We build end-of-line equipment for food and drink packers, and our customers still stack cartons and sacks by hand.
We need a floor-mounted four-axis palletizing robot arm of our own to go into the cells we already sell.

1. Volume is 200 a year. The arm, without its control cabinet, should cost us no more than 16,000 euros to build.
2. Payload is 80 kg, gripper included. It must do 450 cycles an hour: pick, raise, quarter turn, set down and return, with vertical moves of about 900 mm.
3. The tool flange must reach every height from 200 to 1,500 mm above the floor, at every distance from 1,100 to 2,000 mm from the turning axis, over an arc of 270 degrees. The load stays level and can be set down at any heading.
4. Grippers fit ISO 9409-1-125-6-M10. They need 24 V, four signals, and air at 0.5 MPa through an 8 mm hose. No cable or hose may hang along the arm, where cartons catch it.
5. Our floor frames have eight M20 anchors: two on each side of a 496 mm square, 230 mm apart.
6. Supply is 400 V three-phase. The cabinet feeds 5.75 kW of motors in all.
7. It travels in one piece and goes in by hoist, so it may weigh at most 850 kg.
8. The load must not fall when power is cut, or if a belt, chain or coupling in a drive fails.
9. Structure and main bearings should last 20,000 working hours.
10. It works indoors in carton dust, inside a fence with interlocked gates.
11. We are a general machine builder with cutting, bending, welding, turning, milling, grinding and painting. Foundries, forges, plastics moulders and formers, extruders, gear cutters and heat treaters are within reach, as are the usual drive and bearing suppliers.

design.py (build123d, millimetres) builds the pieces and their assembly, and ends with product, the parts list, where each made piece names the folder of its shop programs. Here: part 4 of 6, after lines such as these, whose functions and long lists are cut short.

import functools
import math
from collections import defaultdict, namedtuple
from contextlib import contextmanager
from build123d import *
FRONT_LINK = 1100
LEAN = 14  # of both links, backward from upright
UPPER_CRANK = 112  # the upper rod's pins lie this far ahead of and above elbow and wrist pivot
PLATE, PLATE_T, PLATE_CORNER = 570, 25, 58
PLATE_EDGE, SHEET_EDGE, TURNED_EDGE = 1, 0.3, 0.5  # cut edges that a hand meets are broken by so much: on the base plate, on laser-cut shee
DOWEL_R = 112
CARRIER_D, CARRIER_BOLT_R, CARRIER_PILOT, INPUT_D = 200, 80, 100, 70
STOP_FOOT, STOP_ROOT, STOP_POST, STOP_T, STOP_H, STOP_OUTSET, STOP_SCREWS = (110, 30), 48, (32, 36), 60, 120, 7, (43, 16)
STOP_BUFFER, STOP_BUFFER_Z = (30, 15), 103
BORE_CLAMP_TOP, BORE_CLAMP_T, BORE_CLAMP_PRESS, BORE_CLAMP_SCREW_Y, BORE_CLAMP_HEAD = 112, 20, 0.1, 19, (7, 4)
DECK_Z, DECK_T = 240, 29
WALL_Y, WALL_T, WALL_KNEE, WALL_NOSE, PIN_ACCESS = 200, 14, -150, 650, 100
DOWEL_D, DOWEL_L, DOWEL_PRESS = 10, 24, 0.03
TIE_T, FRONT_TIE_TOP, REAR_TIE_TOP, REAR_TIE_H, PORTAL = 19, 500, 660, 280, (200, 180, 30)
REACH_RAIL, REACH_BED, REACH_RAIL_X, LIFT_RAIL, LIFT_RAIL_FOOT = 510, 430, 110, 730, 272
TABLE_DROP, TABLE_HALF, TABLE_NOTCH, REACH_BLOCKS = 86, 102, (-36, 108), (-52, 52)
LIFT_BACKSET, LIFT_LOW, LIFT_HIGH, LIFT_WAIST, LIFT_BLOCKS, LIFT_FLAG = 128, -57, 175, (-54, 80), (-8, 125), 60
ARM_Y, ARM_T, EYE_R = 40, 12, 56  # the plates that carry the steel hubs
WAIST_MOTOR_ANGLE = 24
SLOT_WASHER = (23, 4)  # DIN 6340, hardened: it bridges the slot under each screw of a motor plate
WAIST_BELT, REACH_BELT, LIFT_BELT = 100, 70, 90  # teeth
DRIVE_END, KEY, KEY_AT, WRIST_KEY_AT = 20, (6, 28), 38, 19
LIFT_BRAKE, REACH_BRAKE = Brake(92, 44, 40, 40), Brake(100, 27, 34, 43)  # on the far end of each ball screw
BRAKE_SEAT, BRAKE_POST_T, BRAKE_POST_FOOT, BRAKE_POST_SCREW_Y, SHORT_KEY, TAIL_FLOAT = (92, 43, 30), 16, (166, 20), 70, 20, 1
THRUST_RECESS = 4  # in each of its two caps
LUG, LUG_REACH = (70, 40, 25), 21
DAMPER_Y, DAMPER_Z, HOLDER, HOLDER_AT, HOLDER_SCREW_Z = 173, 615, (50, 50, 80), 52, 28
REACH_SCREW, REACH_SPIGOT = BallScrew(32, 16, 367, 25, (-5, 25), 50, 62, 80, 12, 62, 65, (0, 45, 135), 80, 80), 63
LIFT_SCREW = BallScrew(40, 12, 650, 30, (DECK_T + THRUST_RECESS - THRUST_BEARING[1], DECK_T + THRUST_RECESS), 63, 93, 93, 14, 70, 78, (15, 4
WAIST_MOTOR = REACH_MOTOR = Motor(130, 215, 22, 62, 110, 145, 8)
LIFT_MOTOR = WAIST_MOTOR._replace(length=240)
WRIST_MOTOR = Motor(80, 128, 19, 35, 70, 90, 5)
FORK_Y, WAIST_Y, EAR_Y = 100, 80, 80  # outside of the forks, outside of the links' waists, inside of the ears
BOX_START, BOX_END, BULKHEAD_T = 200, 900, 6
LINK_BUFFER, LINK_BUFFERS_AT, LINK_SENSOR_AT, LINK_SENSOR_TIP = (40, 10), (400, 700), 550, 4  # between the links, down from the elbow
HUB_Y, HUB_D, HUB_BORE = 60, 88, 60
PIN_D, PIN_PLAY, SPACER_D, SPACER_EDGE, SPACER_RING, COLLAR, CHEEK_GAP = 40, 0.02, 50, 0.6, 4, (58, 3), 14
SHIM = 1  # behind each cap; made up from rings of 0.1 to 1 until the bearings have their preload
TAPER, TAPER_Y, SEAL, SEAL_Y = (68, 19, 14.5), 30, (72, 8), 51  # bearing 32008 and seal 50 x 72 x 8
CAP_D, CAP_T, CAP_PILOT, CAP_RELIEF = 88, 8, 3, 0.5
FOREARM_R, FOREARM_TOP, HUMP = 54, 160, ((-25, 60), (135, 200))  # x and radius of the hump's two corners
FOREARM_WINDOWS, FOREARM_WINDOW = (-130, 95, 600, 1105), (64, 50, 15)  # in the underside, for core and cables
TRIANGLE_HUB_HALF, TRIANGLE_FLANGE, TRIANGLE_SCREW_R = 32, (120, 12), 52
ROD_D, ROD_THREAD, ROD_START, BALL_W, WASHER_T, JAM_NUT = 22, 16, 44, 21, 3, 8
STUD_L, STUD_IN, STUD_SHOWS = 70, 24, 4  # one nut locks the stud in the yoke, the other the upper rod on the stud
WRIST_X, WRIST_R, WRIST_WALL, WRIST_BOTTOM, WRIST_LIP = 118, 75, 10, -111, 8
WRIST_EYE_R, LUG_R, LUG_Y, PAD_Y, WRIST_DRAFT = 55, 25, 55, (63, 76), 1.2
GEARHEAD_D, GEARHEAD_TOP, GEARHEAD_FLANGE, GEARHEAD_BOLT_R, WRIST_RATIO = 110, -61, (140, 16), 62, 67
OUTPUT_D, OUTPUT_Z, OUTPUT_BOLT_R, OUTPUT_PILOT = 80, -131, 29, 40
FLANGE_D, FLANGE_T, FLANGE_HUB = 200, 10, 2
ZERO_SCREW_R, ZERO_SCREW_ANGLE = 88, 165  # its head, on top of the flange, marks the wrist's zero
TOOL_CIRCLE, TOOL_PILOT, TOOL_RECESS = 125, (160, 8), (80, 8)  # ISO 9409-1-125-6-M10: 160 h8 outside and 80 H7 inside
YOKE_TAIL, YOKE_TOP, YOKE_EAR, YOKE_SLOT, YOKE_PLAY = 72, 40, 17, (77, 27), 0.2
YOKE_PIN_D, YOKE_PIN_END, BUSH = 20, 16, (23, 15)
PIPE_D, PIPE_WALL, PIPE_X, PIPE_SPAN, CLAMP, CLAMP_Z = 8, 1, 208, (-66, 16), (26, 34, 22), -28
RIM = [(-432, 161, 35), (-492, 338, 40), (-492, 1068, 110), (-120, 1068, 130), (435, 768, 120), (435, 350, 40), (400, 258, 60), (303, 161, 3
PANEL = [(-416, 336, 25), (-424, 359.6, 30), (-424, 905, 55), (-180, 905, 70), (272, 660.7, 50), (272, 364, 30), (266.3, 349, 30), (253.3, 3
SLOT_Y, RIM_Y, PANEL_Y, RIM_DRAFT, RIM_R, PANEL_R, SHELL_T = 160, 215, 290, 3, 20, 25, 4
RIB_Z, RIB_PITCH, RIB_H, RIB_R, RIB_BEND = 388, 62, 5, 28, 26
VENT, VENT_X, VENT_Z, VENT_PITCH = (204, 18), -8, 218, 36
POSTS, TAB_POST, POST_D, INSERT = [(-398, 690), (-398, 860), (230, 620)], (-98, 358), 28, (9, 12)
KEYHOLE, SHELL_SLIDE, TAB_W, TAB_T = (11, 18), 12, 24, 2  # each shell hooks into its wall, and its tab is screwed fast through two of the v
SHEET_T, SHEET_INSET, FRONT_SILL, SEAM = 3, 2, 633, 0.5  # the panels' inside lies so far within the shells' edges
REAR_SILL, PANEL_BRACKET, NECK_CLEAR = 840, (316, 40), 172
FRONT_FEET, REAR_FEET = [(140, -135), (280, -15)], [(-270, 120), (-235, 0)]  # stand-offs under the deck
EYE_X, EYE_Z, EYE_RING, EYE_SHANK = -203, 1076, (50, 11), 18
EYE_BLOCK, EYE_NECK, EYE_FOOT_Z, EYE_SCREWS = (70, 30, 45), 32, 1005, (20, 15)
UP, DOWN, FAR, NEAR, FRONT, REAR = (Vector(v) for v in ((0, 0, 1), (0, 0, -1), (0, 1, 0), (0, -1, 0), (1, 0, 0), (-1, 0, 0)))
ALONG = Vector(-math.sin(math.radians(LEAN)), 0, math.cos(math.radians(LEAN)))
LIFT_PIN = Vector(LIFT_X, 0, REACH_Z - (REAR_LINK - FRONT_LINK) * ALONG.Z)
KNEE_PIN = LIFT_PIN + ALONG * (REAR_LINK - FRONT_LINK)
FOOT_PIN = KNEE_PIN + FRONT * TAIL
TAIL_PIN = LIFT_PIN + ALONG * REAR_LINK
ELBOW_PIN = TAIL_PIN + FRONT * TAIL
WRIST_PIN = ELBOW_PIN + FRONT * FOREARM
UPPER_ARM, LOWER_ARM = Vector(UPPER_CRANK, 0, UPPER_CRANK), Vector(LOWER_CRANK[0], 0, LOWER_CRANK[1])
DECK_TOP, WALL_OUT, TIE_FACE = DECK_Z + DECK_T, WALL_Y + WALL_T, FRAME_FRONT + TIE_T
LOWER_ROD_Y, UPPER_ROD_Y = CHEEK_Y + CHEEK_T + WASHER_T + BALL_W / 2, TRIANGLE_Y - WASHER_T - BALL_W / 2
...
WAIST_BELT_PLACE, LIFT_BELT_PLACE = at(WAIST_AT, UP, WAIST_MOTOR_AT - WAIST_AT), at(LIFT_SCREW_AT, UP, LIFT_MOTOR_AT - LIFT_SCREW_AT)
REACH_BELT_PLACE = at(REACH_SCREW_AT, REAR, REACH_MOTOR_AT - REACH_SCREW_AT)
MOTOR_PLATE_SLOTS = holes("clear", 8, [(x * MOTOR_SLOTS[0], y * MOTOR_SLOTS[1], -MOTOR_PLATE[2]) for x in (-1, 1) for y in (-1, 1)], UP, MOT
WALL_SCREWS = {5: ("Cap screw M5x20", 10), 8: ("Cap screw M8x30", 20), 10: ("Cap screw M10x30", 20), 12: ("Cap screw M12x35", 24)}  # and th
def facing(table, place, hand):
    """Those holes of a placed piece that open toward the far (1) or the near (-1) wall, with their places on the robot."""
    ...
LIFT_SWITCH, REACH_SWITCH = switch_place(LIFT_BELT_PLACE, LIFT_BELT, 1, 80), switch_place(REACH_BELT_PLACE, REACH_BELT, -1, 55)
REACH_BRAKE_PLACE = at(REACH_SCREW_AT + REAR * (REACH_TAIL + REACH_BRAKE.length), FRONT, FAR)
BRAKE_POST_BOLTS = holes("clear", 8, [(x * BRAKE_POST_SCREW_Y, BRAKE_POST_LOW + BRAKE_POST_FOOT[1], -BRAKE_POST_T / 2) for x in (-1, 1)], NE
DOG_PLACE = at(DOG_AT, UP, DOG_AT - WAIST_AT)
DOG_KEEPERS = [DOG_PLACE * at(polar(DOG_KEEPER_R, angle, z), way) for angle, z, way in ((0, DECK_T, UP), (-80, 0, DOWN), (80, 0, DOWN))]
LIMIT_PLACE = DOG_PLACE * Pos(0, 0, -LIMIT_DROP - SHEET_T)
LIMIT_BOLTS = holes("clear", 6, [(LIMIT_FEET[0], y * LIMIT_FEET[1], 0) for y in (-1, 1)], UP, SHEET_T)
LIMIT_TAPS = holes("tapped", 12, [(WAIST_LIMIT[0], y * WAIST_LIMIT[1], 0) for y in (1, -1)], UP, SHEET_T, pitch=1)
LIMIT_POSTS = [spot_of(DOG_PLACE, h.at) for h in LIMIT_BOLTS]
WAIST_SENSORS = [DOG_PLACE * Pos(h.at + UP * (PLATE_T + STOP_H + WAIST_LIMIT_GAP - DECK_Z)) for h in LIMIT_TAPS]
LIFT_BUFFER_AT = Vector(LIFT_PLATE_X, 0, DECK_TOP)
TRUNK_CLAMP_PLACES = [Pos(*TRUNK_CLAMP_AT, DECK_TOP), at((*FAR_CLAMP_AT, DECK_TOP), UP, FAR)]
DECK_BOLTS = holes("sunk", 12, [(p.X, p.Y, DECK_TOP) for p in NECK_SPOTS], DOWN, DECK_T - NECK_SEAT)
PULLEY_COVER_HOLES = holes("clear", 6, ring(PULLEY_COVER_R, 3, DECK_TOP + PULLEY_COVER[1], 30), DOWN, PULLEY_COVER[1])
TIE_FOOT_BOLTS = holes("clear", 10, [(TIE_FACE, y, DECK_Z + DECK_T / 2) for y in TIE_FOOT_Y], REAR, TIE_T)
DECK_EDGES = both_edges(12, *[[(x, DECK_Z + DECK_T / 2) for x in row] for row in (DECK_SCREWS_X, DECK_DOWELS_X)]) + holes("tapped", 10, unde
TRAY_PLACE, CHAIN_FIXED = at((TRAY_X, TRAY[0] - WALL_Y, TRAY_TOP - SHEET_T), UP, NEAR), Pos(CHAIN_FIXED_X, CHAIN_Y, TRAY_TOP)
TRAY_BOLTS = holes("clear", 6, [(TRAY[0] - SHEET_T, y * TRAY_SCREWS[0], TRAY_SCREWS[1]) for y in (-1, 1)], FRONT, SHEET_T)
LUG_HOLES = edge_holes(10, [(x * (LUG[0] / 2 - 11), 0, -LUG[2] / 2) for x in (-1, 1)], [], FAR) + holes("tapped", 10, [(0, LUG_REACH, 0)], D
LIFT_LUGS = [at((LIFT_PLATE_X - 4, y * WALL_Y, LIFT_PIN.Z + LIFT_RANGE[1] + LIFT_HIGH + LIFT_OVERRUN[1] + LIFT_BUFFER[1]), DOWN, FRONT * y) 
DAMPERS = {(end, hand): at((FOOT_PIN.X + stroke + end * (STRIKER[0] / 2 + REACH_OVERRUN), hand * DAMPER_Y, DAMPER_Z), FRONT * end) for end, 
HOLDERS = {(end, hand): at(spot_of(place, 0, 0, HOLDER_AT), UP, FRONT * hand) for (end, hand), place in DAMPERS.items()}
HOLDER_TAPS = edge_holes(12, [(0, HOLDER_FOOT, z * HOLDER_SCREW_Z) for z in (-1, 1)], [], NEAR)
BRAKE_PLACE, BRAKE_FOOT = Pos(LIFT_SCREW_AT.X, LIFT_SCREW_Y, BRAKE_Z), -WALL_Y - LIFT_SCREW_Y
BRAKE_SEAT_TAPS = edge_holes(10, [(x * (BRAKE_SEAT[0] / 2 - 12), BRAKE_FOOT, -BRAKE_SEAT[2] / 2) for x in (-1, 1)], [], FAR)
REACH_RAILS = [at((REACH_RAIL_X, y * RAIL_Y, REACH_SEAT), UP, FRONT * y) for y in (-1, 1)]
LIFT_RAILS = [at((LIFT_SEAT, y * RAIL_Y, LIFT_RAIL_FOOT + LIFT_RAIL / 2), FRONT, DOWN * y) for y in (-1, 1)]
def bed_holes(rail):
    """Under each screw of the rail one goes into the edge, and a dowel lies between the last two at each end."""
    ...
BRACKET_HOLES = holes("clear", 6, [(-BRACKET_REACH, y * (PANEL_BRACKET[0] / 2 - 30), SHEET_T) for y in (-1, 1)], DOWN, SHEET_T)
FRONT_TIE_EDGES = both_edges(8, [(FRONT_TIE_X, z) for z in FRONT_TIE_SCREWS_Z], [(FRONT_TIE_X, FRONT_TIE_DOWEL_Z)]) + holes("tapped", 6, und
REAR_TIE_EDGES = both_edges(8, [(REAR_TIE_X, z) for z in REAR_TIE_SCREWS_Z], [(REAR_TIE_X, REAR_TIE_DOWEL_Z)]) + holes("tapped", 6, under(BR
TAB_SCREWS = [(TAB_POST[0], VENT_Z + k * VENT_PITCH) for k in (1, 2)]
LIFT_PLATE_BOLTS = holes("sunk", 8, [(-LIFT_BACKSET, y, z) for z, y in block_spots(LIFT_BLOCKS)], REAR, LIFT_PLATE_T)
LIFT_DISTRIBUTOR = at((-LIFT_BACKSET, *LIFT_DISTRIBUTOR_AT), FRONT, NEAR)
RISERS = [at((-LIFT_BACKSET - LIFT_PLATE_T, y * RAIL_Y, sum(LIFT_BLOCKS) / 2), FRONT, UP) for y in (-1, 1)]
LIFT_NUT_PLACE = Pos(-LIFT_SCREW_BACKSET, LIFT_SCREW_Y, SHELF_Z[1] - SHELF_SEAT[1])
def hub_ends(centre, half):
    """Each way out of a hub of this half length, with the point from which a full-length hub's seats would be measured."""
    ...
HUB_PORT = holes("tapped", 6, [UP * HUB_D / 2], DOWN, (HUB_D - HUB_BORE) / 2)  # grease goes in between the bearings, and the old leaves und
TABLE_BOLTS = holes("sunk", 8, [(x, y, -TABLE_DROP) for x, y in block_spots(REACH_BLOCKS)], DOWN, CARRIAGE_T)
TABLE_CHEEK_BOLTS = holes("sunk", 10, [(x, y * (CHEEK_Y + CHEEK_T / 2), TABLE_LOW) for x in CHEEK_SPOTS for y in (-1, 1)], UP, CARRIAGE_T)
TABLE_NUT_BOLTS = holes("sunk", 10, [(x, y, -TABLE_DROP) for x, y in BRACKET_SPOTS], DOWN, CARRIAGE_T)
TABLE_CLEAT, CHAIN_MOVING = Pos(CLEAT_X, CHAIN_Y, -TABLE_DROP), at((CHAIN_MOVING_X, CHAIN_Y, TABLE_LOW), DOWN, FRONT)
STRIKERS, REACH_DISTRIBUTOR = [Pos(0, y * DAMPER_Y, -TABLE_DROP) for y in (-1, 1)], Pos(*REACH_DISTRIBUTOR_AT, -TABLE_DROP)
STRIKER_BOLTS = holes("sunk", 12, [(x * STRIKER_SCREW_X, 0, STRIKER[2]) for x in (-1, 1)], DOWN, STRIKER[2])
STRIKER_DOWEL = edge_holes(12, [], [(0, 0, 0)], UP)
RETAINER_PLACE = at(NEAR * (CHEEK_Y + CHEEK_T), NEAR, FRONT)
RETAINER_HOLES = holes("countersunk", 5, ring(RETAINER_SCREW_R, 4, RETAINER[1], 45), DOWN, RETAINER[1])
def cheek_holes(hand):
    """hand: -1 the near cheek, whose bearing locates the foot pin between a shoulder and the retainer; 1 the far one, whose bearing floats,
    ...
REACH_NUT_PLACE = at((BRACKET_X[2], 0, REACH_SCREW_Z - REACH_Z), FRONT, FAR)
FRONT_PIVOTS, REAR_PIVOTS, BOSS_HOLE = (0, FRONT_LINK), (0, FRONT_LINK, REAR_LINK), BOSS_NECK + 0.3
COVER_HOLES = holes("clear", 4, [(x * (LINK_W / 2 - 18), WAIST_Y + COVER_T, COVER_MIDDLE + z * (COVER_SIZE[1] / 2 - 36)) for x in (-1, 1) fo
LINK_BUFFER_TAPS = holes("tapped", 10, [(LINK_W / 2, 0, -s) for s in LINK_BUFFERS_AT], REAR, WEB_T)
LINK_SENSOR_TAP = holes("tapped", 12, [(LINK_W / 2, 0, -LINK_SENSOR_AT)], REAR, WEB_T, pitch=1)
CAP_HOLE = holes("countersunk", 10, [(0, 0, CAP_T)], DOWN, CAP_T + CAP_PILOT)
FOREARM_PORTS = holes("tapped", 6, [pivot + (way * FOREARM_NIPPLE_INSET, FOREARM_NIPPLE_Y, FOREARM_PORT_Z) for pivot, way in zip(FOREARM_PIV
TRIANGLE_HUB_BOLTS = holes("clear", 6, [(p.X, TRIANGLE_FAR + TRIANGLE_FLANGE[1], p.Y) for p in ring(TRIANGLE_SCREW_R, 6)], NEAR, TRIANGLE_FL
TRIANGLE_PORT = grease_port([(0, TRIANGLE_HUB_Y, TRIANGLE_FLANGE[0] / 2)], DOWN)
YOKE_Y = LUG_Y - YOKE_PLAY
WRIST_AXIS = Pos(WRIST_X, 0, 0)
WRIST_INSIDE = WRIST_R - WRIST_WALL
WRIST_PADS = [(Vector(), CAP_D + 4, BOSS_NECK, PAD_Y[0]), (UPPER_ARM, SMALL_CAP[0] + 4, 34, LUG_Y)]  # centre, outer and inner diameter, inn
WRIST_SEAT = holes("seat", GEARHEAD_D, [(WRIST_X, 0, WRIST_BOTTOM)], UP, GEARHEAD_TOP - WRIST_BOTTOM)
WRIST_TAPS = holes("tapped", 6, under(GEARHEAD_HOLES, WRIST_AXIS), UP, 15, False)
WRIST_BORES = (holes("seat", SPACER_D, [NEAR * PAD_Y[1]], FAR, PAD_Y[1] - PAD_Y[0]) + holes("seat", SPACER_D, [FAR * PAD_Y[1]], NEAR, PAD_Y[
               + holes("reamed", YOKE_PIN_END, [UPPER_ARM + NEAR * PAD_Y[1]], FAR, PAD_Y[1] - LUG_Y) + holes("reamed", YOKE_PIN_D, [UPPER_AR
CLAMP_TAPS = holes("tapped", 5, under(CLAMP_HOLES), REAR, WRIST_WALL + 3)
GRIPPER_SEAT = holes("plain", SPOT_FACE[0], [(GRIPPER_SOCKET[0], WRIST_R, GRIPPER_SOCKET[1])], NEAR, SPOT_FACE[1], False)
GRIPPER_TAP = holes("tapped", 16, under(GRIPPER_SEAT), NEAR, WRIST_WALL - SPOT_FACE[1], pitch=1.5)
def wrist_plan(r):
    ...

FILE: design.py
def wrist_casting(stock=0, eased=True):
    """The body before its bores are cut; stock is added on the faces that are machined, and the core rounds the rim's inner edge."""
    front, low = WRIST_X + WRIST_R + 6, WRIST_BOTTOM - stock
    outline = wrapped([(0, 0, WRIST_EYE_R), (UPPER_CRANK, UPPER_CRANK, LUG_R), (front - 8, WRIST_LIP - 8, 8), (front - 8, WRIST_BOTTOM - 12, 8), (WRIST_X, WRIST_BOTTOM - 12, 8)])
    with BuildPart() as body:
        extrude(side(0) * outline, amount=WRIST_R, both=True, taper=WRIST_DRAFT)
        layer(wrist_plan(WRIST_R), low, 2 * UPPER_CRANK, Mode.INTERSECT)
        layer(wrist_plan(WRIST_INSIDE), low, 2 * UPPER_CRANK, Mode.SUBTRACT)
        if eased:
            fillet([e for e in body.edges().filter_by(GeomType.LINE, reverse=True) if e.center().Z > WRIST_LIP and abs(math.hypot(e.center().X - WRIST_X, e.center().Y) - WRIST_INSIDE) < 0.1], 2.5)
        add(spun(sleeve(GEARHEAD_D - 2 * stock, 2 * WRIST_R - 1, low, GEARHEAD_TOP), WRIST_AXIS))
        for centre, outer, inner, face in WRIST_PADS:
            for way in (FAR, NEAR):
                peg(centre + way * (face - stock), way, inner, WRIST_INSIDE + 2 - face + stock)
                peg(centre + way * (WRIST_R - 2), way, outer, PAD_Y[1] + stock - WRIST_R + 2)
        upright(centred((CLAMP[1] + 2, CLAMP[2] + 2), 4, 0, CLAMP_Z), WRIST_X + WRIST_INSIDE + 2, CLAMP_X + stock)
    return body.part


def make_wrist_body():
    with BuildPart() as body:
        add(wrist_casting())
        cut_holes(WRIST_SEAT + WRIST_TAPS + WRIST_BORES + CLAMP_TAPS + GRIPPER_SEAT + GRIPPER_TAP)
    return body.part


RIM_TOP = TOOL_PILOT[1] + FLANGE_T
FLANGE_TOP = RIM_TOP + FLANGE_HUB
FLANGE_Z = OUTPUT_Z - FLANGE_TOP
FLANGE_UNDER = [(TOOL_PILOT[0] - 0.03 - 2 * LEAD_IN, 0), (TOOL_PILOT[0] - 0.03, LEAD_IN), (TOOL_PILOT[0] - 0.03, TOOL_PILOT[1]), (FLANGE_D - 3, TOOL_PILOT[1])]
FLANGE_OUTSIDE = [(FLANGE_D, TOOL_PILOT[1] + 1.5), (FLANGE_D, RIM_TOP - 1.5), (FLANGE_D - 3, RIM_TOP), (OUTPUT_D, RIM_TOP), (OUTPUT_D, FLANGE_TOP), (OUTPUT_PILOT - 0.04, FLANGE_TOP),
                  (OUTPUT_PILOT - 0.04, FLANGE_TOP + 2.5), (OUTPUT_PILOT - 1.04, FLANGE_TOP + 3)]
FLANGE_BOLTS = holes("countersunk", 8, ring(OUTPUT_BOLT_R, 6, TOOL_RECESS[1]), UP, FLANGE_TOP - TOOL_RECESS[1])
ZERO_TAP = holes("tapped", 8, [polar(ZERO_SCREW_R, ZERO_SCREW_ANGLE, RIM_TOP)], DOWN, FLANGE_T)
FLANGE_HOLES = (holes("seat", TOOL_RECESS[0], [(0, 0, 0)], UP, TOOL_RECESS[1], False) + FLANGE_BOLTS + holes("tapped", 10, ring(TOOL_CIRCLE / 2, 6, 0, 30), UP, RIM_TOP)
                + holes("reamed", 10, [(TOOL_CIRCLE / 2, 0, 0)], UP, RIM_TOP))


def make_tool_flange():
    with BuildPart() as flange:
        add(spun([(0, 0), *FLANGE_UNDER, *FLANGE_OUTSIDE, (0, FLANGE_TOP + 3)]))
        cut_holes(FLANGE_HOLES + ZERO_TAP)
    return flange.part


def make_air_pipe():
    return turned(sleeve(PIPE_D - 2 * PIPE_WALL, PIPE_D, *PIPE_SPAN))


# ================================================================ housing
def bevels():
    """For each side of the shell: its direction, and the slope of the bevel between rim and panel."""
    rim, panel = ([Vector(x, 0, z) for x, z, _ in corners] for corners in (RIM, PANEL))
    ways = [(b - a).normalized() for a, b in zip(rim, rim[1:] + rim[:1])]
    return ways, [math.atan2(PANEL_Y - RIM_Y, way.cross(inner - outer).length) for way, outer, inner in zip(ways, rim, panel)]


def bevel_edge(corners, moves):
    """An outline whose straight sides are each moved by themselves, and joined again by curves."""
    ways, spots = bevels()[0], [Vector(x, 0, z) for x, z, _ in corners]
    turns = [math.radians(ways[k - 1].get_angle(way)) for k, way in enumerate(ways)]
    sides = [[spots[j] + move + way * (sense * corners[j][2] * math.tan(turns[j] / 2)) for j, sense in ((k, 1), ((k + 1) % len(ways), -1))] for k, (way, move) in enumerate(zip(ways, moves))]
    edges = []
    for k, (start, end) in enumerate(sides):
        last = sides[k - 1][1]
        handle = (start - last).length / (3 * math.cos(turns[k] / 4) ** 2)
        edges += [Edge.make_bezier(last, last + ways[k - 1] * handle, start - ways[k] * handle, start), Edge.make_line(start, end)]
    return Wire(edges)


@functools.cache
def shell_body(inset, edge):
    """The near shell as a solid, inset evenly from its outside, from the plane y = -edge out to its flat panel."""
    lean, top, (ways, slopes) = RIM_DRAFT / (RIM_Y - SLOT_Y), PANEL_Y - inset, bevels()
    rim = side(-edge) * rounded(shifted(RIM, lean * (RIM_Y - edge) - inset))
    normals = [((NEAR * lean - way.cross(NEAR)).normalized(), NEAR * math.cos(slope) - way.cross(NEAR) * math.sin(slope)) for way, slope in zip(ways, slopes)]  # of rim and bevel
    crease = bevel_edge(shifted(RIM, -inset), [NEAR * RIM_Y - ((a + b) / (1 + a.dot(b)) + way.cross(NEAR)) * inset for way, (a, b) in zip(ways, normals)])
    panel = bevel_edge(PANEL, [NEAR * top + way.cross(NEAR) * (inset * math.tan(slope / 2)) for way, slope in zip(ways, slopes)])
    plan = [(RIM[5][0] + lean * RIM_Y, 0, 0), (RIM[5][0], -RIM_Y, RIB_BEND), (PANEL[5][0], -PANEL_Y, RIB_BEND), (PANEL[1][0], -PANEL_Y, RIB_BEND), (RIM[1][0], -RIM_Y, RIB_BEND), (RIM[1][0] - lean * RIM_Y, 0, 0)]
    spine = Wire(rounded(shifted(plan, RIB_H - RIB_R, False)).edges().sort_by(Axis.Y)[:-1])
    with BuildPart() as body:
        add(Solid.make_loft([rim.outer_wire(), crease, panel], ruled=True))
        for y, r in ((RIM_Y - inset / 2, RIM_R), (top, PANEL_R)):
            fillet([e for e in body.edges() if abs(e.center().Y + y) < 1 and e.bounding_box().size.Y < 2], r - inset)
        rib = Solid.sweep(Face(Wire.make_circle(RIB_R - inset, Plane(spine @ 0, z_dir=spine % 0))), spine)
        add([Pos(0, 0, RIB_Z + k * RIB_PITCH) * rib for k in range(3)])
        split(bisect_by=side(-edge))
    return body.part


EYE_NOTCH_Y = WALL_Y + 2
NECK_NOTCH = 2 * math.sqrt(NECK_CLEAR**2 - SLOT_Y**2) + 10


def vents():
    return [centred(VENT, 5.5, VENT_X, VENT_Z + k * VENT_PITCH) for k in range(3)]


def eye_notch():
    """Open to the slot, so that the shell comes off past the eye bolt."""
    return centred((EYE_NECK + 4 + SHELL_SLIDE, 60), 0, EYE_X + SHELL_SLIDE / 2, RIM[2][1])


@functools.cache
def make_near_shell():
    with BuildPart() as shell:
        add(shell_body(0, SLOT_Y))
        add(shell_body(SHELL_T, SLOT_Y - 2), mode=Mode.SUBTRACT)
        for vent in vents():
            slab(vent, -PANEL_Y, -RIM_Y, Mode.SUBTRACT)
        slab(centred((NECK_NOTCH, 30), 0, 0, RIM[0][1]), -NECK_CLEAR, -SLOT_Y, Mode.SUBTRACT)  # for the neck
        slab(eye_notch(), -EYE_NOTCH_Y, -SLOT_Y, Mode.SUBTRACT)
    return shell.part


def make_far_shell():
    with BuildPart() as shell:
        add(mirror(make_near_shell(), about=Plane.XZ, mode=Mode.PRIVATE))
    return shell.part


POST_L = PANEL_Y - SHELL_T - WALL_OUT - TAB_T
POST_PROFILE = [(0, 0), (POST_D - 2, 0), (POST_D, 1), (POST_D, POST_L), (0, POST_L)]
POST_HOLE = holes("plain", INSERT[0], [(0, 0, 0)], UP, INSERT[1] + 2, False)  # for a heat-set brass insert


def make_shell_post():
    with BuildPart() as post:
        add(spun(POST_PROFILE))
        cut_holes(POST_HOLE)
    return post.part


TAB_BOLTS = holes("clear", 6, [(TAB_POST[1] - z, 0, TAB_T) for _, z in TAB_SCREWS], DOWN, TAB_T)
TAB_POST_HOLE = holes("clear", 8, [(0, 0, 0)], UP, TAB_T)


def make_shell_tab():  # it hangs from the shell's lowest post, down behind the vents
    with BuildPart() as tab:
        layer(wrapped([(0, 0, TAB_W / 2), (TAB_BOLTS[0].at.X, 0, TAB_W / 2)]), 0, TAB_T)
        cut_holes(TAB_BOLTS + TAB_POST_HOLE)
    return tab.part


SKIN = shifted(RIM, RIM_DRAFT - SHEET_INSET + SHEET_T / 2)  # the panels' middle line
SKIN_Z = SKIN[0][1]


def feet_holes(feet):
    return holes("clear", 6, [(x, y, SKIN_Z - SHEET_T / 2) for x, y in feet], UP, SHEET_T)


def make_panel(path, feet, edge, more=()):
    with BuildPart() as panel:
        slab(strip(path, SHEET_T), SEAM - SLOT_Y, SLOT_Y - SEAM)
        peg((0, 0, SKIN_Z - 5), UP, 2 * NECK_CLEAR, 10, Mode.SUBTRACT)
        for face in more:
            layer(face, SKIN_Z - 5, SKIN_Z + 5, Mode.SUBTRACT)
        if edge:
            chamfer(rim_edges([f for f in panel.faces() if f.area > f.outer_wire().length * SHEET_T / 2]), edge)
        cut_holes(feet_holes(feet))
    return panel.part


PANEL_END = 80  # the panels' tips, to either side of the neck
FRONT_PATH = [(PANEL_END, SKIN_Z, 0), *SKIN[:4:-1], (SKIN[5][0], FRONT_SILL, 0)]
REAR_PATH = [(-PANEL_END, SKIN_Z, 0), *SKIN[:2], (SKIN[1][0], REAR_SILL, 0)]
BRACKET_PATH = [(2 - BRACKET_REACH - TIE_T / 2, SHEET_T / 2, 0), (-SHEET_T / 2, SHEET_T / 2, 1.5 * SHEET_T), (-SHEET_T / 2, PANEL_BRACKET[1], 0)]


def make_front_panel(edge=SHEET_EDGE):
    return make_panel(FRONT_PATH, FRONT_FEET, edge)


def make_rear_panel(edge=SHEET_EDGE):
    x, y, _ = WAIST_SENSORS[0].position
    return make_panel(REAR_PATH, REAR_FEET, edge, [oblong(x - 12, 0, y - 12, SLOT_Y + 12, 12)])  # it slides off past the dog and its sensors


def make_panel_bracket():  # at the front it also roofs the reach belt
    with BuildPart() as bracket:
        slab(strip(BRACKET_PATH, SHEET_T), -PANEL_BRACKET[0] / 2, PANEL_BRACKET[0] / 2)
        cut_holes(BRACKET_HOLES)
    return bracket.part


# ================================================================ where each copy stands, what it moves with, and when it goes in
PLACES, BODIES, JOINS, STEPS, NAMED = defaultdict(list), defaultdict(list), [], [[]], {}
# Cap screws are of class 12.9; every screw in metal but the earth screws is tightened to torque with thread locker
SCREW_KINDS = {"Cap screw": "ISO4762", "Button screw": "ISO7380", "Countersunk screw": "ISO10642", "Blue screw": "ISO10642", "Cover screw": "ISO7380", "Earth screw": "ISO4762", "Zero screw": "ISO4762", "Set screw": "ISO4026"}
HOME = Location()
FRONT_PLACE, REAR_PLACE = Pos(ELBOW_PIN) * Rot(0, -LEAN, 0), Pos(TAIL_PIN) * Rot(0, -LEAN, 0)
YOKE_PIN = WRIST_PIN + UPPER_ARM
FLANGE_AT = WRIST_PIN + Vector(WRIST_X, 0, FLANGE_Z)


def copy_of(body, name, place):
    PLACES[name].append(place)
    BODIES[body].append(f"{name}-{len(PLACES[name])}")
    return BODIES[body][-1]


def copies(name, piece):
    return [place * piece for place in PLACES[name]]


def put(names, way, travel, then=()):
    STEPS[-1].append({"put": names, "path": [way * travel, *then]} if then else {"put": names, "from": way, "travel": travel})
    return names

def fit(body, name, place, travel=100, way=None):
    """One copy, which comes in along its own z axis unless a way is given."""
    return put([copy_of(body, name, place)], way or way_of(place), travel)[0]


def fit_unit(parts, way, travel):
    """The parts of one bought unit, each as body, name and place."""
    return put([copy_of(*part) for part in parts], way, travel)


def join(kind, copy, *others):
    JOINS.extend([copy, other, kind] for other in others)
    return copy


@contextmanager
def aside(name, *path):
    """What is built on the bench, and then brought in along a path that is given from its place outward."""
    STEPS.append([])
    yield
    steps = STEPS.pop()
    STEPS[-1] += [{"group": name, "steps": steps}, {"put": ["@" + name], "path": list(path)}]


def screws(body, name, table, place=HOME, then=()):
    """A screw in each hole of a table; then: the further moves that bring it out into the open."""
    heads = [place * at(h.at + h.way * (COUNTERBORE[h.size][1] if h.kind == "sunk" else 0), -h.way) for h in table]
    return put([copy_of(body, name, head) for head in heads], way_of(heads[0]), int(name.rpartition("x")[2]) + 15, then)


def screw_to_wall(hand, table, place=HOME, name=None):
    """From outside, into those tapped holes of a piece that face this wall."""
    threads = [h for h in facing(table, place, hand) if h.kind == "tapped"]
    size = threads[0].size
    screws("frame", name or WALL_SCREWS[size][0], holes("clear", size, [h.at + FAR * hand * WALL_T for h in threads], NEAR * hand, WALL_T))


def fit_dowelled(name, table, place=HOME, body="frame"):
    """A piece with the dowels that are pressed into its edges."""
    piece = fit(body, name, place)
    for h in table:
        if h.kind == "reamed":
            join("press", fit(body, "Dowel", place * at(h.at + h.way * DOWEL_L / 2, -h.way), 20), piece)
    return piece


def screw_in(body, name, table, place=HOME):
    """A fitting in the mouth of each tapped hole."""
    for h in table:
        fit(body, name, place * at(h.at, -h.way), 15)


def mount_earth(body, name, place):
    fit(body, name, place, 20)
    screws(body, "Earth screw M6x12", EARTH_HOLE, place)


def mount_cable_clamp(body, place, travel=300, then=()):
    put([copy_of(body, "Cable clamp", place)], way_of(place), travel, then)
    screws(body, "Cap screw M5x20", CLEAT_HOLES, place, then)


def mount_base():
    plate = fit("base", "Base plate", HOME)
    for spot in ring(DOWEL_R, 2, PLATE_T - DOWEL_L / 2):
        join("press", fit("base", "Dowel", Pos(spot), 20), plate)
    fit("base", "Pedestal", RING_PLACE, 30)
    screws("base", "Cap screw M12x35", PEDESTAL_BOLTS, RING_PLACE)
    with aside("waist stop", UP * 150):
        fit("base", "Stop block", STOP_PLACE)
        for way in (FRONT, REAR):
            fit("base", "Short buffer", STOP_PLACE * at(way * STOP_POST[0] / 2 + UP * STOP_BUFFER_Z, way), 15)
    screws("base", "Cap screw M12x50", STOP_BOLTS, STOP_PLACE)
    fit("base", "Home sensor", HOME_PLACE)
    screws("base", "Cap screw M5x16", HOME_HOLES, HOME_PLACE)
    mount_earth("base", "Earth terminal", BASE_EARTH)
    mount_earth("base", "Bonding terminal", BASE_BOND)
    screws("base", "Earth screw M6x12", SITE_EARTH)
    fit("base", "Box gasket", GASKET_PLACE)
    with aside("connector box", UP * 100):
        fit("base", "Connector box", BOX_PLACE)
        for name, place, screw, table in (("Power socket", POWER_PLACE, "Cap screw M4x12", POWER_HOLES), ("Signal socket", SIGNAL_PLACE, "Cap screw M3x8", SOCKET_HOLES)):
            fit("base", name, BOX_PLACE * place, 15)
            screws("base", screw, table, BOX_PLACE * place)
        for name, hole in zip(("Air inlet", "Cable gland"), BOX_AIR + BOX_GLAND):
            fit("base", name, BOX_PLACE * at(hole.at, -hole.way), 15)
        fit("base", "Entry seal", BOX_PLACE, 40, DOWN)
    screws("base", "Cap screw M6x60", BOX_BOLTS, BOX_PLACE)


def mount_end_washer(body, place, z, way):
    seat = place * at((0, 0, z), way)
    fit(body, "End washer", seat, 20)
    screws(body, "Button screw M8x20", END_WASHER_HOLE, seat)


def mount_pulley(body, name, place, shaft_d, shaft_end=None):
    """Key, pulley and set screw; a pulley on the end of a shaft comes from that end, and a washer closes it."""
    fit(body, "Key", place * key_place(shaft_d, -KEY_AT), 10)
    pulley = fit(body, name, place, 70, way_of(place, DOWN if shaft_end else UP))
    if shaft_end:
        mount_end_washer(body, place, -shaft_end, DOWN)
    fit(body, "Set screw M6x10", place * at((shaft_d / 2 + SET_SCREW_L, 0, SET_SCREW_Z), FRONT), 15)
    return pulley


def lay_belt(name, place):
    STEPS[-1].append({"put": [copy_of("frame", name, place)], "in_place": "wound"})


def mount_waist():
    with aside("waist reducer", UP * 150):
        fit_unit([("frame", "Reducer case", HOME), ("base", "Reducer carrier", HOME), ("waist input", "Reducer input", Rot(0, 0, WAIST_MOTOR_ANGLE))], UP, 100)
        NAMED["waist pulley"] = mount_pulley("waist input", "Waist pulley", WAIST_BELT_PLACE, INPUT_D)
        fit("frame", "Neck", HOME, 220, DOWN)
        screws("frame", "Cap screw M10x40", CASE_HOLES)
        screw_in("frame", "Grease nipple", CASE_INLET)
        screw_in("frame", "Drain plug", CASE_OUTLET)
    screws("base", "Cap screw M12x110", CARRIER_HOLES)
    join("press", fit("base", "Bore clamp", Pos(0, 0, BORE_CLAMP_TOP), 200), "Reducer carrier-1")
    join("press", fit("base", "Tube bush", Pos(0, 0, DECK_TOP), 20), "Reducer carrier-1")
    lay_belt("Waist belt", WAIST_BELT_PLACE)


def mount_encoder(body, name, motor, place):
    """Drawn once for all motors of one frame size, at the length of the shortest."""
    drawn = WRIST_MOTOR if motor is WRIST_MOTOR else WAIST_MOTOR
    fit(body, name, place * Pos(0, 0, motor.length - drawn.length), 30)
    screws(body, "Countersunk screw M4x35", encoder_holes(motor), place)


def mount_motor(axis, motor, place, belt_place, teeth):
    """A motor on its slotted plate, from the belt's side."""
    body, shaft = axis + " rotor", belt_place * Pos(belt_centres(teeth), 0, 0)
    with aside(axis + " motor", way_of(place, DOWN) * 300):
        fit_unit([("frame", axis.title() + " motor", place), (body, axis.title() + " rotor", shaft)], way_of(place), 100)
        mount_encoder("frame", "Encoder", motor, place)
        fit("frame", "Motor plate", place, 70, way_of(place, DOWN))
        screws("frame", "Cap screw M8x20", motor_holes(WAIST_MOTOR), place)
        NAMED[axis + " motor pulley"] = mount_pulley(body, "Motor pulley", shaft, motor.shaft, motor.shaft_l)
    for slot in MOTOR_PLATE_SLOTS:
        fit("frame", "Slot washer", place * at(slot.at, -slot.way), 15)
    screws("frame", "Cap screw M8x30", MOTOR_PLATE_SLOTS, place * Pos(0, 0, -SLOT_WASHER[1]))


def mount_screw_drive(axis, belt_place, switch):
    """Lock nut, pulley and belt on the end of a ball screw, and the switch that opens the stop circuit if the belt breaks or slackens."""
    body = axis + " screw"
    fit(body, axis.title() + " lock nut", belt_place, 70, way_of(belt_place, DOWN))
    NAMED[axis + " pulley"] = mount_pulley(body, "Screw pulley", belt_place, DRIVE_END, PULLEY_END)
    lay_belt(axis.title() + " belt", belt_place)
    fit("frame", "Switch block", switch, 40)
    fit_unit([("frame", "Belt switch", switch), ("frame", "Switch plunger", switch)], way_of(switch, FRONT), 20)
    screws("frame", "Cap screw M5x60", SWITCH_HOLES, switch)


def mount_hub(hub, body, pin_body, centre, half=HUB_Y):
    """Two taper roller bearings back to back, packed with grease, and the seals that keep them in. The hub goes into its fork with room to spare."""
    for way, zero in hub_ends(centre, half):
        seat = at(zero + way * TAPER_Y, way)
        cup, _ = fit_unit([(body, "Taper cup", seat), (pin_body, "Taper cone", seat)], way, 40)
        join("press", hub, cup, fit(body, "Shaft seal", at(zero + way * SEAL_Y, way), 20))


def mount_spacer(body, name, centre, way, y=CONE_Y):
    fit(body, name, at(centre + way * y, way), 100)


def mount_cap(body, centre, way, y):
    place = at(centre + way * y, way)
    fit(body, "Far wrist cap" if (body, way) == ("wrist", FAR) else "Pivot cap", place, 20)
    screws(body, "Blue screw M10x30", CAP_HOLE, place)


def mount_pin(body, name, centre, near):
    fit(body, name, at(centre + NEAR * (near - CAP_PILOT), FAR), 300, NEAR)


def close_pivot(body, centre, way, spacer="Long spacer", y=FORK_Y):
    """The cap bottoms on the pin, so the shim behind it sets the preload, and is changed with only the cap off."""
    mount_spacer(body, spacer, centre, way, y - CAP_PILOT - SHIM - SPACER_LENGTHS[spacer])
    mount_spacer(body, "Shim", centre, way, y - CAP_PILOT - SHIM)
    mount_cap(body, centre, way, y)


def close_outer_pivot(centre, way):
    """The same, outside the ball bearings on the foot pin."""
    mount_spacer("front link", "Shim", centre, way, OUTER_CAP_Y - CAP_PILOT - SPACER_RING - SHIM)
    mount_spacer("front link", "Spacer ring", centre, way, OUTER_CAP_Y - CAP_PILOT - SPACER_RING)
    mount_cap("front link", centre, way, OUTER_CAP_Y)


def mount_plain_pivot(body, centre, name="Link pin", spacer="Long spacer", y=FORK_Y):
    mount_pin(body, name, centre, y)
    for way in (NEAR, FAR):
        close_pivot(body, centre, way, spacer, y)


def mount_waist_stop():
    fit("frame", "Stop dog", DOG_PLACE, 50, DOWN)
    for keeper in DOG_KEEPERS:
        mount_end_washer("frame", keeper, 0, UP)
    put([copy_of("frame", "Limit stand-off", at(spot, DOWN)) for spot in LIMIT_POSTS], DOWN, 15)
    with aside("waist limit", DOWN * 100):
        fit("frame", "Limit plate", LIMIT_PLACE)
        for sensor, spot in zip(WAIST_SENSORS, under(LIMIT_TAPS, LIMIT_PLACE)):
            fit("frame", "Waist sensor", sensor, 40)
            fit("frame", "Sensor nut", Pos(spot), 30)
    screws("frame", "Button screw M6x12", LIMIT_BOLTS, LIMIT_PLACE)


def mount_thrust_bearing():
    bearing = LIFT_UNIT_PLACE * Pos(0, 0, LIFT_SCREW.bearing[0])
    fit_unit([("frame", "Lift fixed bearing", bearing), ("lift screw", "Lift fixed rings", bearing)], DOWN, 50)
    for place in (bearing * Pos(0, 0, THRUST_RECESS), LIFT_UNIT_PLACE * at((0, 0, DECK_T), DOWN, FRONT)):
        fit("frame", "Thrust cap", place, 20, way_of(place, DOWN))
        screws("frame", "Cap screw M8x25", unit_holes(LIFT_SCREW), place)


def mount_deck():
    """It is screwed to the neck while nothing stands over it."""
    with aside("deck", UP * 200):
        fit_dowelled("Deck", DECK_EDGES)
        mount_waist_stop()
        mount_thrust_bearing()
        NAMED["lift low"] = fit("frame", "Lift buffer", Pos(LIFT_BUFFER_AT), 15)
        mount_motor("waist", WAIST_MOTOR, WAIST_MOTOR_PLACE, WAIST_BELT_PLACE, WAIST_BELT)
        mount_motor("lift", LIFT_MOTOR, LIFT_MOTOR_PLACE, LIFT_BELT_PLACE, LIFT_BELT)
    screws("frame", "Cap screw M12x35", DECK_BOLTS)
    fit("frame", "Pulley cover", HOME, 20)
    screws("frame", "Button screw M6x12", PULLEY_COVER_HOLES)
    for place in TRUNK_CLAMP_PLACES:
        fit("frame", "Trunk clamp", place)
        screws("frame", "Cap screw M6x55", TRUNK_CLAMP_HOLES, place)


def block_place(rail, pin, offset, way):
    return Pos(way * ((pin - rail.position).dot(way) + offset)) * rail


def block_elbow(rail, pin, offset, way, mouth):
    """In the port at the block's front or upper end."""
    block = block_place(rail, pin, offset, way)
    return at(max((spot_of(block, h.at) for h in BLOCK_PORTS), key=way.dot), way_of(block, NEAR), mouth)


# For each slide and side, the elbows of its two blocks; and that of each ball nut.
ELBOWS = ({("reach", hand): [block_elbow(REACH_RAILS[hand > 0], FOOT_PIN, offset, FRONT, mouth) for offset, mouth in zip(REACH_BLOCKS, (FRONT * 2 + DOWN, FRONT))] for hand in (-1, 1)}
          | {("lift", hand): [block_elbow(LIFT_RAILS[hand > 0], LIFT_PIN, offset, UP, mouth) for offset, mouth in zip(LIFT_BLOCKS, (UP, DOWN))] for hand in (-1, 1)})
REACH_NUT_ELBOW = Pos(FOOT_PIN) * REACH_NUT_PLACE * at(nut_port(REACH_SCREW)[0].at, FAR, FRONT)
LIFT_NUT_ELBOW = Pos(LIFT_PIN) * LIFT_NUT_PLACE * at(nut_port(LIFT_SCREW)[0].at, FAR, REAR)


def mount_distributor(body, place):
    """Its one nipple feeds a slide's four blocks and its nut, and lies under the open slot with the reach run out or the lift run up."""
    fit(body, "Grease distributor", place, 30)
    screws(body, "Cap screw M5x30", DISTRIBUTOR_HOLES, place)
    screw_in(body, "Grease nipple", DISTRIBUTOR_INLET, place)


def mount_wall(name, hand):
    """With its two beds, their rails and blocks, and on the near side the chain's tray."""
    with aside(name + " wall", FAR * hand * 300):
        fit("frame", "Wall", Pos(0, hand * (WALL_Y + WALL_T / 2) - WALL_T / 2, 0))
        for axis, rails, length, pin, blocks, way in (("reach", REACH_RAILS, REACH_RAIL, FOOT_PIN, REACH_BLOCKS, FRONT), ("lift", LIFT_RAILS, LIFT_RAIL, LIFT_PIN, LIFT_BLOCKS, UP)):
            rail = rails[hand > 0]
            with aside(f"{name} {axis} bed", NEAR * hand * 50):
                fit_dowelled(axis.title() + " bed", bed_holes(length), rail)
                fit("frame", axis.title() + " rail", rail, 40)
                screws("frame", "Cap screw M8x30", holes("clear", 8, rail_spots(length, RAIL_SEAT), DOWN, RAIL_SEAT), rail)
                for offset, elbow in zip(blocks, ELBOWS[axis, hand]):
                    fit(axis, axis.title() + " block", block_place(rail, pin, offset, way), length, way)
                    fit(axis, "Grease elbow", elbow, 15)
            screw_to_wall(hand, bed_holes(length), rail)
        if hand < 0:
            with aside("chain tray", FAR * 100):
                fit("frame", "Chain tray", TRAY_PLACE)
                fit("frame", "Chain end", CHAIN_FIXED, 20)
                screws("frame", "Cap screw M4x8", CHAIN_END_HOLES, CHAIN_FIXED)
            screws("frame", "Button screw M6x12", TRAY_BOLTS, TRAY_PLACE)
    screw_to_wall(hand, DECK_EDGES)
    screw_to_wall(hand, FRONT_TIE_EDGES)


def mount_walls():
    with aside("front tie", FRONT * 100):
        fit_dowelled("Front tie", FRONT_TIE_EDGES)
    screws("frame", "Cap screw M10x40", TIE_FOOT_BOLTS)
    mount_wall("near", -1)
    with aside("rear tie", FAR * 14, UP * 700):
        fit_dowelled("Rear tie", REAR_TIE_EDGES)
    screw_to_wall(-1, REAR_TIE_EDGES)
    mount_wall("far", 1)
    screw_to_wall(1, REAR_TIE_EDGES)


def mount_reach_screw():
    carriage = Pos(FOOT_PIN)
    with aside("reach screw", REAR * 95, UP * 700):
        fit_unit([("reach screw", "Reach ball screw", REACH_BELT_PLACE), ("reach", "Reach ball nut", carriage * REACH_NUT_PLACE)], UP, 100)
        fit("reach", "Nut bracket", carriage, 200, REAR)
        screws("reach", "Cap screw M8x30", nut_holes(REACH_SCREW), carriage * REACH_NUT_PLACE)
        fit("reach", "Grease elbow", REACH_NUT_ELBOW, 15)
        fit("reach screw", "Short key", REACH_BELT_PLACE * key_place(DRIVE_END, REACH_KEY_AT), 10)
    mount_motor("reach", REACH_MOTOR, REACH_MOTOR_PLACE, REACH_BELT_PLACE, REACH_BELT)
    fit_unit([("frame", "Reach fixed bearing", REACH_UNIT_PLACE), ("reach screw", "Reach fixed rings", REACH_UNIT_PLACE)], FRONT, 100)
    screws("frame", "Cap screw M8x25", unit_holes(REACH_SCREW), REACH_UNIT_PLACE)
    mount_screw_drive("reach", REACH_BELT_PLACE, REACH_SWITCH)
    mount_reach_brake()


def mount_reach_brake():
    """It holds the links' weight whatever becomes of the belt. The post finds the screw's line before it is tightened; an end washer clamps bearing and hub."""
    hub = REACH_BELT_PLACE * Pos(0, 0, REACH_TAIL)
    with aside("reach brake", REAR * 55, UP * 800):
        fit("frame", "Brake post", REACH_BRAKE_PLACE)
        fit_unit([("frame", "Reach brake", REACH_BRAKE_PLACE), ("reach screw", "Reach brake hub", hub)], FRONT, 30)
        screws("frame", "Cap screw M6x40", brake_holes(REACH_BRAKE), REACH_BRAKE_PLACE)
    bearing = hub * Pos(0, 0, REACH_HUB_L)
    fit_unit([("frame", "Reach floating bearing", bearing), ("reach screw", "Reach floating ring", bearing)], REAR, 30)
    mount_end_washer("reach screw", REACH_BELT_PLACE, REACH_END, UP)
    screws("frame", "Cap screw M8x35", BRAKE_POST_BOLTS, REACH_BRAKE_PLACE)


def mount_screw_brake():
    """It holds the arm whatever becomes of the belt, and while the belt is changed."""
    bearing = BRAKE_PLACE * Pos(0, 0, -BRAKE_SEAT[2])
    _, inner = fit_unit([("frame", "Lift floating bearing", bearing), ("lift screw", "Lift floating ring", bearing)], UP, 90)
    join("press", inner, "Lift ball screw-1")
    fit("frame", "Brake seat", BRAKE_PLACE, 150)
    screw_to_wall(-1, BRAKE_SEAT_TAPS, BRAKE_PLACE)
    fit("lift screw", "Key", LIFT_BELT_PLACE * key_place(DRIVE_END, BRAKE_KEY_AT), 10)
    fit_unit([("frame", "Screw brake", BRAKE_PLACE), ("lift screw", "Screw brake hub", LIFT_BELT_PLACE * Pos(0, 0, BRAKE_START))], UP, 120)
    screws("frame", "Cap screw M6x55", brake_holes(LIFT_BRAKE), BRAKE_PLACE)
    mount_end_washer("lift screw", LIFT_BELT_PLACE, BRAKE_END, UP)


def mount_lift():
    carriage = Pos(LIFT_PIN)
    for riser in RISERS:
        fit("lift", "Block riser", carriage * riser, 700, UP)
    with aside("lift carriage", FRONT * 2, UP * 700):
        plate = fit("lift", "Lift plate", carriage)
        arms = [join("weld", fit("lift", "Lift arm", carriage * Pos(0, y, 0), 50, FRONT), plate) for y in (-ARM_Y - ARM_T, ARM_Y)]
        hub = join("weld", fit("lift", "Hub", carriage, 130, FAR), *arms)
        join("weld", fit("lift", "Nut shelf", carriage, 50, FRONT), plate)
        mount_hub(hub, "lift", "rear link", LIFT_PIN)
        screw_in("lift", "Grease nipple", HUB_PORT, carriage)
    for hand in (-1, 1):
        screws("lift", "Cap screw M8x35", [h for h in LIFT_PLATE_BOLTS if h.at.Y * hand > 0], carriage, [NEAR * hand * 78, UP * 700])
    fit_unit([("lift screw", "Lift ball screw", LIFT_BELT_PLACE), ("lift", "Lift ball nut", carriage * LIFT_NUT_PLACE)], UP, 900)
    screws("lift", "Cap screw M8x25", nut_holes(LIFT_SCREW), carriage * LIFT_NUT_PLACE)
    fit("lift", "Grease elbow", LIFT_NUT_ELBOW, 15)
    mount_distributor("lift", carriage * LIFT_DISTRIBUTOR)
    mount_screw_drive("lift", LIFT_BELT_PLACE, LIFT_SWITCH)


def mount_table():
    carriage = Pos(FOOT_PIN)
    with aside("reach table", UP * 550):
        fit("reach", "Reach table", carriage)
        for name, hand in (("Near cheek", -1), ("Crank cheek", 1)):
            with aside(name.lower(), UP * 50):
                fit_dowelled(name, cheek_holes(hand), carriage, "reach")
        screws("reach", "Cap screw M10x30", TABLE_CHEEK_BOLTS, carriage)
        fit("reach", "Chain end", carriage * CHAIN_MOVING, 20)
        screws("reach", "Cap screw M4x8", CHAIN_END_HOLES, carriage * CHAIN_MOVING)
    screws("reach", "Cap screw M8x20", TABLE_BOLTS, carriage)
    screws("reach", "Cap screw M10x30", TABLE_NUT_BOLTS, carriage)
    mount_cable_clamp("reach", carriage * TABLE_CLEAT)
    mount_distributor("reach", carriage * REACH_DISTRIBUTOR)


def mount_frame():
    mount_deck()
    mount_walls()
    mount_reach_screw()
    mount_lift()
    mount_table()


def mount_lugs():
    for end, lug, hand in zip(("lift high near", "lift high far"), LIFT_LUGS, (-1, 1)):
        fit("frame", "Lug", lug, 500, UP)
        screw_to_wall(hand, LUG_HOLES, lug, "Button screw M10x30")
        NAMED[end] = fit("frame", "Lift buffer", lug * Pos(0, LUG_REACH, 0), 12)


def mount_dampers():
    """Each pair takes the reach from full speed, 870 J at the most, with no help from the brakes."""
    for name, hand, striker in zip(("near", "far"), (-1, 1), STRIKERS):
        with aside(name + " striker", UP * 500):
            NAMED["striker", hand] = fit_dowelled("Striker", STRIKER_DOWEL, Pos(FOOT_PIN) * striker, "reach")
        screws("reach", "Cap screw M12x65", STRIKER_BOLTS, Pos(FOOT_PIN) * striker)
        for which, end in (("rear", -1), ("front", 1)):
            damper, holder = DAMPERS[end, hand], HOLDERS[end, hand]
            with aside(f"{name} {which} shock absorber", NEAR * hand, UP * 500):
                fit("frame", "Damper holder", holder)
                _, NAMED["damper", end, hand] = fit_unit([("frame", "Shock absorber", damper), ("frame", "Shock absorber rod", damper)], FRONT * end, 100)
                fit("frame", "Damper lock nut", damper * Pos(0, 0, HOLDER_AT + HOLDER[0] / 2), 80)
            screw_to_wall(hand, HOLDER_TAPS, holder)

def weld_link(kind, place, pivots, doubler, webs):
    """Two joggled side plates with their bosses and doublers, closed to a box by bulkheads and webs."""
    body, sides, heads, feet = kind.lower() + " link", [], [], []
    for k, half in enumerate((place, place * Rot(0, 0, 180))):
        out = way_of(half, FAR)
        with aside(f"{body} side {k + 1}", out * 100):
            sides.append(fit(body, kind + " side", half, 50, out))
            bosses = [join("weld", fit(body, "Boss", half * at((0, EAR_Y, -s), FAR), 30, -out), sides[-1]) for s in pivots]
            heads.append(join("weld", fit(body, doubler, half, 30, -out), sides[-1], bosses[0]))
            feet.append(join("weld", fit(body, "Foot doubler", half * at((0, 0, -FRONT_LINK), DOWN, REAR), 30, -out), sides[-1], bosses[1]))
    bulkheads = [join("weld", fit(body, "Bulkhead", place * Pos(0, 0, z), 160, way_of(place, FRONT)), *ears) for z, ears in ((-BOX_START, heads), (-BOX_END - BULKHEAD_T, feet))]
    for web, half in zip(webs, (place, place * Rot(0, 0, 180))):
        join("weld", fit(body, web, half, 50, way_of(half, FRONT)), *sides, *bulkheads)


STOP_WEB_PLACE = FRONT_PLACE * Rot(0, 0, 180)
LINK_SENSOR = STOP_WEB_PLACE * at(LINK_SENSOR_TAP[0].at + FRONT * LINK_SENSOR_TIP, REAR)


def mount_link_stop():
    """Near the corners of the two strokes the links close on each other. The sensor measures their gap from 74 down, a braking distance ahead of the buffers,
    and the stop circuit opens when they close too fast for the gap that is left, or come within 12."""
    for hole in LINK_BUFFER_TAPS:
        fit("front link", "Link buffer", STOP_WEB_PLACE * at(hole.at, FRONT), 15)
    for name in ("Link sensor", "Link sensor nut"):
        fit("front link", name, LINK_SENSOR, 50, way_of(LINK_SENSOR, DOWN))


def mount_links():
    with aside("rear link", ALONG * 800):
        weld_link("Rear", REAR_PLACE, REAR_PIVOTS, "Doubler", ("Rear web", "Rear web"))
        for half in (REAR_PLACE, REAR_PLACE * Rot(0, 0, 180)):
            fit("rear link", "Link cover", half, 20, way_of(half, FAR))
            screws("rear link", "Cover screw M4x8", COVER_HOLES, half)
        with aside("short link", FRONT * 200):
            hubs = [fit("short link", "Hub", Pos(pin)) for pin in (KNEE_PIN, FOOT_PIN)]
            for y, way in ((-ARM_Y - ARM_T, NEAR), (ARM_Y, FAR)):
                join("weld", fit("short link", "Short link plate", Pos(KNEE_PIN + FAR * y), 30, way), *hubs)
            mount_hub(hubs[0], "short link", "rear link", KNEE_PIN)
            mount_hub(hubs[1], "short link", "front link", FOOT_PIN)
            for pin in (KNEE_PIN, FOOT_PIN):
                screw_in("short link", "Grease nipple", HUB_PORT, Pos(pin))
        mount_plain_pivot("rear link", KNEE_PIN)
    mount_plain_pivot("rear link", LIFT_PIN)
    with aside("front link", ALONG * 600):
        weld_link("Front", FRONT_PLACE, FRONT_PIVOTS, "Elbow doubler", ("Front web", "Stop web"))
        mount_link_stop()
        for z, way in ((BULKHEAD_T - BOX_START, UP), (-BOX_END - BULKHEAD_T, DOWN)):
            mount_cable_clamp("front link", FRONT_PLACE * at((0, 0, z), way, FAR.cross(way)))
    mount_pin("front link", "Foot pin", FOOT_PIN, OUTER_CAP_Y)
    for way in (NEAR, FAR):
        mount_spacer("front link", "Collar spacer", FOOT_PIN, way)
        mount_spacer("front link", "Foot spacer", FOOT_PIN, way, FORK_Y + SPACER_RING)
        bearing = at(FOOT_PIN + way * CHEEK_BEARING_Y, way)
        outer, _ = fit_unit([("reach", "Cheek bearing outer ring", bearing), ("front link", "Cheek bearing inner ring", bearing)], way, 30)
        if way == NEAR:
            join("press", outer, "Near cheek-1")
            put([copy_of("reach", "Bearing retainer", Pos(FOOT_PIN) * RETAINER_PLACE)], NEAR, 12, [UP * 500])
            screws("reach", "Countersunk screw M5x16", RETAINER_HOLES, Pos(FOOT_PIN) * RETAINER_PLACE)
        close_outer_pivot(FOOT_PIN, way)


def mount_rod_end(hand, body, ball_body, centre, shank):
    """A rod end with its jam nut, screwed into a rod that lies the way its shank points."""
    place = at(centre, -shank, FAR.cross(-shank))
    with aside(f"{hand.lower()} end of the {body}", -shank * 40):
        fit_unit([(body, hand + " rod end", place), (ball_body, hand + " rod end ball", place)], FAR, 30)
        fit(body, hand + " jam nut", place * Pos(0, 0, -ROD_START), 40, shank)


def bolt_ball(body, centre, out):
    screws(body, "Cap screw M16x45" if body == "triangle" else "Cap screw M16x40", holes("clear", ROD_THREAD, [centre + out * BALL_W / 2], -out, BALL_W))


def mount_washer(body, centre, out):
    fit(body, "Rod end washer", at(centre - out * (BALL_W / 2 + WASHER_T), out), 20)


def mount_forearm():
    with aside("forearm", UP * 200):
        forearm = fit("forearm", "Forearm", Pos(ELBOW_PIN))
        mount_hub(forearm, "forearm", "rear link", TAIL_PIN)
        mount_hub(forearm, "forearm", "front link", ELBOW_PIN)
        mount_hub(forearm, "forearm", "wrist", WRIST_PIN)
        screw_in("forearm", "Grease nipple", FOREARM_PORTS, Pos(ELBOW_PIN))
        for x in FOREARM_WINDOWS[1::2]:
            fit("forearm", "Forearm edge guard", Pos(ELBOW_PIN + Vector(x, 0, -FOREARM_R)), 20, DOWN)
    mount_plain_pivot("rear link", TAIL_PIN)
    mount_pin("front link", "Elbow pin", ELBOW_PIN, FORK_Y)
    close_pivot("front link", ELBOW_PIN, NEAR)


def mount_upper_rod():
    eye, tail = ELBOW_PIN + UPPER_ARM + FAR * UPPER_ROD_Y, YOKE_PIN + Vector(-YOKE_TAIL, UPPER_ROD_Y, 0)
    mount_spacer("front link", "Collar spacer", ELBOW_PIN, FAR)
    mount_spacer("front link", "Foot spacer", ELBOW_PIN, FAR, FORK_Y + SPACER_RING)
    with aside("triangle", FAR * 200):
        hub = fit("triangle", "Triangle hub", Pos(ELBOW_PIN))
        mount_hub(hub, "triangle", "front link", ELBOW_PIN + FAR * TRIANGLE_HUB_Y, TRIANGLE_HUB_HALF)
        screw_in("triangle", "Grease nipple", TRIANGLE_PORT, Pos(ELBOW_PIN))
        fit("triangle", "Triangle plate", Pos(ELBOW_PIN), 50, NEAR)
        screws("triangle", "Cap screw M6x25", TRIANGLE_HUB_BOLTS, Pos(ELBOW_PIN))
        mount_washer("triangle", eye, NEAR)
        with aside("upper rod", NEAR * 50):
            yoke = fit("upper rod", "Yoke", Pos(YOKE_PIN))
            for y, way in ((1 - YOKE_Y, NEAR), (YOKE_Y - 1 - BUSH[1], FAR), (UPPER_ROD_Y - BUSH[1] / 2, FAR)):
                join("press", fit("upper rod", "Yoke bush", at(YOKE_PIN + FAR * y, FAR), 80, way), yoke)
            fit("upper rod", "Rod stud", at(tail + REAR * (STUD_L - STUD_IN), REAR), 40)
            for along in (0, JAM_NUT + STUD_SHOWS):
                fit("upper rod", "Stud nut", at(tail + REAR * along, REAR), 60)
            fit("upper rod", "Upper rod", at(tail + REAR * (2 * JAM_NUT + STUD_SHOWS), REAR), 40)
            mount_rod_end("Left", "upper rod", "triangle", eye, FRONT)
        bolt_ball("triangle", eye, NEAR)
    close_pivot("front link", ELBOW_PIN, FAR, "Foot spacer", TRIANGLE_CAP_Y)


def mount_lower_rod():
    foot, head = (pin + LOWER_ARM + FAR * LOWER_ROD_Y for pin in (FOOT_PIN, ELBOW_PIN))
    mount_washer("reach", foot, FAR)
    mount_washer("triangle", head, FAR)
    with aside("lower rod", FAR * 15, ALONG * 500):
        fit("lower rod", "Lower rod", at(foot + ALONG * ROD_START, ALONG))
        mount_rod_end("Right", "lower rod", "reach", foot, ALONG)
        mount_rod_end("Left", "lower rod", "triangle", head, -ALONG)
    bolt_ball("reach", foot, FAR)
    bolt_ball("triangle", head, FAR)


WRIST_MOTOR_PLACE = Pos(WRIST_PIN) * WRIST_AXIS * at((0, 0, GEARHEAD_TOP), UP, FAR)  # its sockets lie toward the near wall, clear of the forearm
